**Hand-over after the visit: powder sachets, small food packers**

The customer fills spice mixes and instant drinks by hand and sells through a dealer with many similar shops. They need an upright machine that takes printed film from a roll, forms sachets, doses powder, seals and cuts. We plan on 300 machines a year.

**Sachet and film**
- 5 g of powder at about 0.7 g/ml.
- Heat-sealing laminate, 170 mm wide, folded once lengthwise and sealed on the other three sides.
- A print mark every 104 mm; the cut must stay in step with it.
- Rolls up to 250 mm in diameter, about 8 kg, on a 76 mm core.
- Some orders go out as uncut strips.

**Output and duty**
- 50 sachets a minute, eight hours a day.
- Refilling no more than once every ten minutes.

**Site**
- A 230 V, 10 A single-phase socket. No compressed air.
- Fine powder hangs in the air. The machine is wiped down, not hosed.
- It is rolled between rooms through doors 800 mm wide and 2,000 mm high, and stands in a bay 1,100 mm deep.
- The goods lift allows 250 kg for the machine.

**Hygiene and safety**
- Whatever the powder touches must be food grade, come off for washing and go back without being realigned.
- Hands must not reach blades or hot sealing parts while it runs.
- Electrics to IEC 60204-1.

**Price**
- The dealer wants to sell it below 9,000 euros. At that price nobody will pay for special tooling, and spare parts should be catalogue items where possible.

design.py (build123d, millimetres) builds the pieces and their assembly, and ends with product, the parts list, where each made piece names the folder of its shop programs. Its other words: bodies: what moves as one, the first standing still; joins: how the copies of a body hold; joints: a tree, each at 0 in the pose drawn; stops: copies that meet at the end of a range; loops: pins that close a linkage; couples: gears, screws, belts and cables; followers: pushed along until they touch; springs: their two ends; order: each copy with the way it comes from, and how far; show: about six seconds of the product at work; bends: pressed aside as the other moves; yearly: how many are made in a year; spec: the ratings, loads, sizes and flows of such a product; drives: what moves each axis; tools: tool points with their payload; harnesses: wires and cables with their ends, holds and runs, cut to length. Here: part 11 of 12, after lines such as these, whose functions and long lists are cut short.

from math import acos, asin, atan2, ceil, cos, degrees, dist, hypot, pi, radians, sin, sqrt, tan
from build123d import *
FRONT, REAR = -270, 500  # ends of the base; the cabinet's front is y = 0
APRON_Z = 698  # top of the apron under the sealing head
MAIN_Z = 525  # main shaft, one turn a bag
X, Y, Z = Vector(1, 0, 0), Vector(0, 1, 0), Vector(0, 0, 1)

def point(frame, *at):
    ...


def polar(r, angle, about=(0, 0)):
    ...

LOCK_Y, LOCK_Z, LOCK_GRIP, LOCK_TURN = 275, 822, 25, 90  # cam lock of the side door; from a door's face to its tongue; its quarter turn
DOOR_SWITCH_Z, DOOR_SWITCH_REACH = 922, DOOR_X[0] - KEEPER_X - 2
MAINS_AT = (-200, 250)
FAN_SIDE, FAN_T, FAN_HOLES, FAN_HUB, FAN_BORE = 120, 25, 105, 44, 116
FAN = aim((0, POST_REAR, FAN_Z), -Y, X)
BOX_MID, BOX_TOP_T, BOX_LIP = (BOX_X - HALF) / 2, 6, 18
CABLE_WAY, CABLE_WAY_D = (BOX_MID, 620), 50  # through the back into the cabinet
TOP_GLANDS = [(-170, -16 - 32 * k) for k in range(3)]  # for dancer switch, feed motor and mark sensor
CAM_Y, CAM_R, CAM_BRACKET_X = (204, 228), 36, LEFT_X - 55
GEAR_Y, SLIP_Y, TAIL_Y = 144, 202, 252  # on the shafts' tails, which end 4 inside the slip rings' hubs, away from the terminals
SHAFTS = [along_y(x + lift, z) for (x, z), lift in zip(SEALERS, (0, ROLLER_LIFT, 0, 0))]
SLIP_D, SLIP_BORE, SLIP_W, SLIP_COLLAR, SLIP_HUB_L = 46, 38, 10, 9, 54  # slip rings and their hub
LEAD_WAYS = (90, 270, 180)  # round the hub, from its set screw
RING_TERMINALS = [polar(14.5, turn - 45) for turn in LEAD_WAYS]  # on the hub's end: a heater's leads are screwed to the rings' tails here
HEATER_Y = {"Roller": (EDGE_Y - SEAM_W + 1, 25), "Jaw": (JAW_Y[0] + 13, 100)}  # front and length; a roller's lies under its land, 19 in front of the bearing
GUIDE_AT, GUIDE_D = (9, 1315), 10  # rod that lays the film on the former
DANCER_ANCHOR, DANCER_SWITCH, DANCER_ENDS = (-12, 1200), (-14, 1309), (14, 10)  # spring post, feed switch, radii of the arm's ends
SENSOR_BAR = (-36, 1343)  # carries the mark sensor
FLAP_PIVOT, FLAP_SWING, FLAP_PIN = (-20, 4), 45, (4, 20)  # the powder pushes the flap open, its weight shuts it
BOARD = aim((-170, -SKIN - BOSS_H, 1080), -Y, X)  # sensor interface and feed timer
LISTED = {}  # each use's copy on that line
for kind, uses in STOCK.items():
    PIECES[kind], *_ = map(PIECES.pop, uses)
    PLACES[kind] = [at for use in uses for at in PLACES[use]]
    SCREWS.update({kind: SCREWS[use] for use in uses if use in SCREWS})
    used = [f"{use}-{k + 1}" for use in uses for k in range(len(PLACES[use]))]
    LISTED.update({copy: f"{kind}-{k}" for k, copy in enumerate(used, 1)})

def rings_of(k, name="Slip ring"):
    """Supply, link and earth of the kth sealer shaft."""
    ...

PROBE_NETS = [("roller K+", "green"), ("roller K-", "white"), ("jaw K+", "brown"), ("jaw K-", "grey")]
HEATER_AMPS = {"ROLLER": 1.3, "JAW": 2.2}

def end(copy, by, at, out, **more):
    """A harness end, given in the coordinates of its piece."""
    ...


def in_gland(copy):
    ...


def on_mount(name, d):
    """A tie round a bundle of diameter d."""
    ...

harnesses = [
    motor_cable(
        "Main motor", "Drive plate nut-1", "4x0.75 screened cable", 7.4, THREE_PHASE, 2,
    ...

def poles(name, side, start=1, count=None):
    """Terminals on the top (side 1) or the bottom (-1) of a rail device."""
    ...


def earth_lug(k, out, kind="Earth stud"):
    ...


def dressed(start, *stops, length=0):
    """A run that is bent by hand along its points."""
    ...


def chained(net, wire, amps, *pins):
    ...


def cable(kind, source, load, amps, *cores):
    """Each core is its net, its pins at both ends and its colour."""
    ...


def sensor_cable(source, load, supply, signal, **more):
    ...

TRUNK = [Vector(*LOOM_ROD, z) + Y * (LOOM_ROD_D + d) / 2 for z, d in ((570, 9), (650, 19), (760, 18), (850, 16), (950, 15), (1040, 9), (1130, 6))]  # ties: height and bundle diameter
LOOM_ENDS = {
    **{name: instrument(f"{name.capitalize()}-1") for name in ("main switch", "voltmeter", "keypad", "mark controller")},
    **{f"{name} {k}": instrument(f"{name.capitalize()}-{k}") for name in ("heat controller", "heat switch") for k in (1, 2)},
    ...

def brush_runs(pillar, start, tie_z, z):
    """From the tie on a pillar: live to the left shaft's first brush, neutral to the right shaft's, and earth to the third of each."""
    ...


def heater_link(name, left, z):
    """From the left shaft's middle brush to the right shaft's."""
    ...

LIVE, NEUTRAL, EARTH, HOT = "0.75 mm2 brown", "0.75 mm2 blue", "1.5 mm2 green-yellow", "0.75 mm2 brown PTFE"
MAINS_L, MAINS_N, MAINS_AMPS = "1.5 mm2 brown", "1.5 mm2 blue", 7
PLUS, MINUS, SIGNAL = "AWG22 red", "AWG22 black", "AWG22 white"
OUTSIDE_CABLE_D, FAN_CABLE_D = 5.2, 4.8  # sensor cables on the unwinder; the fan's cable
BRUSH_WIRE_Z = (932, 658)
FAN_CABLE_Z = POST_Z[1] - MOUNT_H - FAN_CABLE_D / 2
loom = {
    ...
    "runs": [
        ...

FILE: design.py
        # through the column to the drive plate
        dressed("rod 2", TRUNK[1] - Z * 50, (BOX_MID, -90, 612), (BOX_MID, -30, CABLE_WAY[1]), (BOX_MID, 40, CABLE_WAY[1]), (-190, 80, 705), "window"),
        *[dressed("window", (-190, 150, 705), (-249, y, 720), name) for name, y in (("breaker", 188), ("mains terminals", 227), ("stepper supply bottom", 219))],
        dressed("window", (-190, 150, 705), (-235, 160, 900), (-249, 209, 900), "stepper supply top"),
        dressed("window", (-190, 150, 705), (-257, 235, 722), "plate 1"), dressed("plate 1", (-257, 300, 722), (-257, 335, 704), "plate 2"),
        dressed("plate 1", (-257, 295, 722), (-249, 288, 600), (-249, 255, 600), "stir terminals"),
        dressed("plate 1", (-257, 295, 722), (-216, 344, 715), "inverter power"), dressed("window", (-190, 170, 705), (-185, 265, 687), (-196, 322, 687), "inverter speed"),
        *[dressed("plate 2", (-257, 425, 704), (-165, 425, 704), (-105, 425, 720), (-105, *LOOM_ENDS[name]["at"][1:]), name) for name in LOOM_ENDS if name.startswith("driver")],
        dressed("plate 2", (-257, 440, 704), (-245, 482, 690), (-252, 489, 610), "frame earth"),
        # behind the main plate
        dressed("window", (-190, 160, 705), (-110, 124, 690), "head 1"), dressed("window", (-190, 160, 705), (-70, 116, 600), "head earth"),
        *[dressed("head 1", (-35, 124, 690), (-15, y + 3, 620), (-15, y + 3, MAIN_Z), f"cam {k}") for k, y in enumerate(CAM_Y, 1)],
        dressed("head 1", (-35, 124, 690), (0, 150, 710), (22, 150, 716), (22, 82, 716), (22, 70, APRON_Z + 9), "shoes"),
        {"via": ["shoes", 115, [24, 5, 715], [42, -4, 736], "cut-out 2"], "cover": "grey sleeve"},  # mains outside the cabinet, in silicone-coated glass sleeving
        {"via": ["shoes", 200, [18, 5, 725], [25, -2, 812], "cut-out 1"], "cover": "grey sleeve"},
        dressed("head 1", (-20, 124, 690), (50, 130, 701), "lower pillar"), dressed("head 1", (-45, 124, 690), "head 2"), dressed("head 2", (-45, 124, 870), (50, 140, 889), "upper pillar"),
        *brush_runs("upper pillar", 1, 889, BRUSH_WIRE_Z[0]), *brush_runs("lower pillar", 7, 701, BRUSH_WIRE_Z[1]),
        dressed("upper pillar", (50, 200, 889), (70, LOCK_Y, DOOR_SWITCH_Z), "door switch"),
    ],
    "wires": [
        # mains, fuses and earth
        *chained("L1", MAINS_L, MAINS_AMPS, "breaker.1", "main switch.2"), *chained("N1", MAINS_N, MAINS_AMPS, "breaker.2", "main switch.4"),
        *chained("L2", MAINS_L, MAINS_AMPS, "main switch.1", "fuse 1.1", "fuse 2.1", "fuse 3.1", "fuse 4.1"), *chained("N2", MAINS_N, MAINS_AMPS, "main switch.3", "box terminals.3"),
        *chained("N2", MAINS_N, 6.5, "box terminals.4", "mains terminals.5"),
        *chained("PE", EARTH, 0, "mains terminals.1", "frame earth.1"), *chained("PE", EARTH, 0, "mains terminals.2", "head earth.1"), *chained("PE", EARTH, 0, "mains terminals.3", "box terminals.1", "box earth.1"),
        *chained("PE", EARTH, 0, "inverter power.3", "mains terminals.4", "stepper supply bottom.3", "stir terminals.11"), *chained("PE", EARTH, 0, "control supply bottom.3", "box terminals.2", "feed terminals.20"),
        *chained("PE", EARTH, 0, "earth terminal.1", "fascia earth.1"),
        # heaters
        *[
            wire for k, (name, amps) in enumerate(HEATER_AMPS.items(), 1) for wire in (
                *chained(f"{name} FUSED", LIVE, amps, f"fuse {k}.2", f"contactor top.{k + 1}"), *chained(f"{name} SWITCHED", LIVE, amps, f"contactor bottom.{k + 1}", f"heat switch {k}.1"),
                *chained(f"{name} ON", LIVE, amps, f"heat switch {k}.2", f"heater relay {k}.2"),
                *chained(f"{name} PULSED", HOT, amps, f"heater relay {k}.4", f"cut-out {k}.1"), *chained(f"{name} HEAT", HOT, amps, f"cut-out {k}.2", f"brush {6 * k - 5}.1"),
                *chained("N2", NEUTRAL, amps, "mains terminals.6", f"brush {6 * k - 2}.1"),
                *chained("PE", "0.75 mm2 green-yellow", 0, f"mains terminals.{k}", f"brush {6 * k - 3}.1", f"brush {6 * k}.1"),
                *chained(f"{name} SSR+", "AWG22 orange", 0.02, f"heat controller {k}.11", f"heater relay {k}.1"), *chained(f"{name} SSR-", "AWG22 grey", 0.02, f"heat controller {k}.12", f"heater relay {k}.3"),
            )
        ],
        *[[net, f"box terminals.{12 + k}", f"heat controller {k // 2 + 1}.{8 + k % 2}", f"AWG24 {colour} PTFE", 0.001] for k, (net, colour) in enumerate(PROBE_NETS)],
        # drives
        *chained("DRIVES FUSED", LIVE, 3.3, "fuse 3.2", "contactor top.1"), *chained("DRIVES", LIVE, 3.3, "feed relay top.1", "contactor bottom.1", "mains terminals.7"),
        *chained("DRIVES", LIVE, 2.4, "inverter power.1", "mains terminals.8", "stepper supply bottom.1"), *chained("N2", NEUTRAL, 3.3, "mains terminals.5", "inverter power.2", "stepper supply bottom.2"),
        *chained("DRIVES>Stir motor L", LIVE, 0.4, "mains terminals.7", "stir terminals.9"), *chained("N2>Stir motor N", NEUTRAL, 0.4, "stepper supply bottom.2", "stir terminals.10"),
        *chained("Feed motor L", LIVE, 0.2, "feed relay top.2", "feed terminals.18"), *chained("N2>Feed motor N", NEUTRAL, 0.2, "heat switch 2.3", "feed terminals.19"),
        *[wire for k in (1, 2) for wire in (*chained("+48V", "0.75 mm2 red", 2.5, f"stepper supply top.{k}", f"driver {k} power.1"), *chained("-48V", "0.75 mm2 black", 2.5, f"stepper supply top.{k + 2}", f"driver {k} power.2"))],
        # instruments and 24 V
        *chained("CONTROL", LIVE, 0.4, "fuse 4.2", "control supply bottom.1", "heat controller 2.1", "heat controller 1.1", "voltmeter.1"),
        *chained("N2", NEUTRAL, 0.4, "heat switch 2.3", "heat switch 1.3", "box terminals.5", "control supply bottom.2", "heat controller 2.2", "heat controller 1.2", "voltmeter.2"),
        *chained("+24V", PLUS, 1, "control supply top.1", "box terminals.6"), *chained("0V", MINUS, 1, "control supply top.3", "box terminals.9"),
        *chained("+24V", PLUS, 0.6, "box terminals.7", "keypad.1", "mark controller.1", "board.6"), *chained("0V", MINUS, 0.6, "box terminals.10", "keypad.2", "mark controller.2", "board.5"),
        *chained("HOME", SIGNAL, 0.01, "board.4", "keypad.4"), *chained("DOSE", SIGNAL, 0.01, "board.3", "keypad.5"), *chained("MARK", SIGNAL, 0.01, "mark controller.4", "keypad.6"),
        *chained("+24V", PLUS, 0.02, "board.2", "feed relay bottom.1"), *chained("FEED", SIGNAL, 0.02, "board.1", "feed relay bottom.2"),
        # stop button, door switch and start button in a row; the contactor holds itself
        *chained("+24V", PLUS, 0.12, "box terminals.8", "stop.1"), *chained("READY", "AWG22 brown", 0.12, "stop.2", "door switch.1"), *chained("0V", "AWG22 blue", 0.02, "box terminals.11", "door switch.3"),
        *chained("SHUT", "AWG22 violet", 0.1, "door switch.2", "contactor top.4", "start.1"), *chained("RUN", "AWG22 violet", 0.1, "start.2", "contactor top.5", "contactor bottom.4"),
        *chained("0V", MINUS, 0.1, "contactor bottom.5", "box terminals.11"),
    ],
    "cables": [
        cable("3x0.25 screened cable", "pot", "inverter speed", 0.001, *zip(("+10V", "SPEED", "SPEED 0V"), (1, 2, 3), (1, 2, 3), ("brown", "green", "white"))),
        cable("2x0.25 cable", "keypad", "inverter speed", 0.01, ("FORWARD", 8, 4, "brown"), ("INVERTER COM", 9, 5, "white")),
        *[
            cable("4x0.14 screened cable", "keypad", f"driver {k} signal", 0.02, *zip((f"{axis} {net}" for net in ("STEP+", "STEP-", "DIR+", "DIR-")), range(6 + 4 * k, 19), (1, 2, 3, 4), ("brown", "white", "green", "yellow")))
            for k, axis in enumerate(("AUGER", "PULL"), 1)
        ],
        *[sensor_cable(f"cam {k} plug", f"cam {k}", "VS", f"CAM{k}") for k in (1, 2)],
    ],
}


def heater_leads(k):
    """From a heater through its shaft to the hub's three terminals, and from these along its ways to the slip rings."""
    kind, n = ("Roller", k) if k < 3 else ("Jaw", k - 2)
    shaft, over, amps = SHAFTS[k - 1], SLIP_Y + SLIP_HUB_L + 16, HEATER_AMPS[kind.upper()]
    leads = [(f"{kind.upper()} HEAT" if n == 1 else "N2", "white", amps), (f"{kind.upper()} LINK", "white", amps), ("PE", "green-yellow", 0)]
    ends, runs, wires = {"heater": end(f"{kind} heater-{n}", "lead", (0, 0, HEATER_Y[kind][1]), Z)}, [dressed("heater", "tail")], []
    for j, (ring, terminal, turn, spot, (net, colour, load)) in enumerate(zip(rings_of(k), rings_of(k, "Ring terminal"), LEAD_WAYS, RING_TERMINALS, leads), 1):
        ends[f"terminal {j}"] = end(terminal, "screw", (0, 0, 1.7), Z)
        ends[f"ring {j}"] = end(ring, "solder", (*polar(SLIP_BORE / 2 - 0.8, turn), SLIP_W / 2), Z)
        runs.append(dressed("tail", point(shaft, 0, 0, over + 4), point(shaft, *spot, over + 4), f"terminal {j}"))
        runs.append(dressed(f"terminal {j}", point(shaft, *spot, over), point(shaft, *polar(SLIP_BORE / 2 - 1, turn), over), f"ring {j}"))
        wires += chained(net, f"0.5 mm2 {colour} PTFE", load, f"heater.{j}", f"terminal {j}.1", f"ring {j}.1")
    return {
        "name": f"{kind} heater leads {n}", "after": "Ring terminal-1", "ends": ends, "runs": runs, "wires": wires,
        "holds": {"tail": {"by": "glue", "on": f"{kind} shaft-{n}", "at": list(point(shaft, 0, 0, TAIL_Y - 4)), "along": list(Y)}},  # a dab of silicone
    }


def door_strap(name, after, fixed, moving, length, *through):
    return {
        "name": f"{name} strap", "after": after, "ends": {"frame": fixed, "door": moving},
        "runs": [["frame", length, *map(list, through), "door"]], "wires": [["PE", "frame.1", "door.1", "1.5 mm2 green-yellow flex", 0]],
    }


harnesses += [
    loom, *map(heater_leads, (1, 2, 3, 4)), *map(heater_link, HEATER_AMPS, (2, 8), BRUSH_WIRE_Z),
    {
        "name": "Mains cord", "after": LISTED["Panel screw-12"],
        "ends": {
            "supply": {"by": "open", "at": [MAINS_AT[0], REAR + 70, 60], "out": list(Z)}, "strip": {"by": "strip", "at": [-249, 200, 540], "along": list(Z)},
            "breaker": poles("Breaker", -1), "earth": poles("Mains terminals", -1, 1, 1),
        },
        "holds": {"gland": in_gland("Mains gland-1"), "post": on_mount("mains", 7.1)},
        "runs": [
            ["supply", 240, [MAINS_AT[0], REAR + 65, MAINS_AT[1] - 25], "gland", 148, [-212, 457, 250], [-255, 459, 272], "post", 428, [-260, 430, 400], [-249, 240, 450], "strip"],
            dressed("strip", (-249, 200, 560), (-249, 188, 585), "breaker"), dressed("strip", (-249, 200, 560), (-249, 212, 590), "earth"),
        ],
        "cables": [cable("3x1.5 cable", "supply", "strip", MAINS_AMPS, ("L", 1, 1, "brown"), ("N", 2, 2, "blue"), ("PE", 3, 3, "green-yellow"))],
        "wires": [["L", "strip.1", "breaker.1", MAINS_L, MAINS_AMPS], ["N", "strip.2", "breaker.2", MAINS_N, MAINS_AMPS], ["PE", "strip.3", "earth.1", EARTH, 0]],
    },
    {
        "name": "Dancer switch cable", "after": "Dancer spring-1",
        "ends": {"plug": {"board": "Interface board-1", "ref": "J4", "keyed": "label", "fitted_in_place": True}, "switch": end("Dancer switch-1", "lead", (0, 0, -24), -Z)},
        "holds": {"gland": in_gland("Top gland-1")},
        "runs": [
            dressed("plug", point(BOARD, 28.5, -18, 45), point(BOARD, 28.5, 35, 45), (*TOP_GLANDS[0], 1170), "gland"),
            dressed("gland", (*TOP_GLANDS[0], DANCER_SWITCH[1]), (-115, *DANCER_SWITCH), "switch"),
        ],
        "cables": [sensor_cable("plug", "switch", "VS", "DANCER", d=OUTSIDE_CABLE_D)],
    },
    {
        "name": "Mark sensor cable", "after": "Rod screw-3",
        "ends": {"controller": end("Mark controller-1", "ferrule", (41.4, 12, -59), -Z, row=list(Z), pitch=8), "sensor": end("Mark sensor-1", "lead", (7.8, -24.25, 26), -Y)},
        "holds": {
            "bar": {"tie": "Guide rod-2", "at": [-8, SENSOR_BAR[0] + (GUIDE_D + OUTSIDE_CABLE_D) / 2, SENSOR_BAR[1]], "along": list(X)},
            "mast": on_mount("mast", OUTSIDE_CABLE_D), "gland": in_gland("Top gland-3"),
        },
        "runs": [
            dressed("sensor", (18, -29, 1307), (10, -29, 1343), "bar"), dressed("bar", (-32, -29, 1343), (-32, -45, 1392), (-73, -70, 1392), "mast"),
            dressed("mast", (-74, -76, 1302), (*TOP_GLANDS[2], 1302), "gland"), dressed("gland", (*TOP_GLANDS[2], 1131), "controller"),
        ],
        "cables": [sensor_cable("controller", "sensor", "EYE+", "EYE", d=OUTSIDE_CABLE_D)],
    },
    {
        "name": "Fan cable", "after": LISTED["Panel screw-12"],
        "ends": {"supply": poles("Stepper supply", 1, 5, 2), "fan": end("Cabinet fan-1", "lead", (-FAN_SIDE / 2, 35, FAN_T - 5), -X, row=list(Z))},
        "holds": {name: on_mount(name, FAN_CABLE_D) for name in ("deck 3", "deck 4")},
        "runs": [
            dressed("supply", (-249, 240, FAN_CABLE_Z), "deck 3"), dressed("deck 3", (-249, 462, FAN_CABLE_Z), "deck 4"),
            dressed("deck 4", (-110, 462, FAN_CABLE_Z), point(FAN, -110, 35, FAN_T - 5), "fan"),
        ],
        "cables": [{**cable("2x0.5 cable", "supply", "fan", 0.1, ("+48V", 5, 1, "red"), ("-48V", 6, 2, "black")), "d": FAN_CABLE_D}],
    },
    door_strap("Box door", LISTED["Door tongue screw-2"], earth_lug(7, Y), earth_lug(5, Z), 180, (-235, -25, 560), (-250, -50, 600)),
    door_strap("Side door", LISTED["Door tongue screw-1"], earth_lug(2, -Z), earth_lug(6, Z), 235, (240, 450, 600)),
]

BAGS = 4


def at_work(bags):
    each = {"main shaft": 360, "left roller": 180, "hopper": 120, "feed roller": 425, "turning roller": -425, "reel": 45}  # the film turns the last two
    return {**{axis: turn * bags for axis, turn in each.items()}, "auger": 720 * ceil(bags), "outlet flap": FLAP_SWING * (bags % 1 > 0)}


product = {
    "name": "Vertical powder sachet packing machine",
    "yearly": 300,
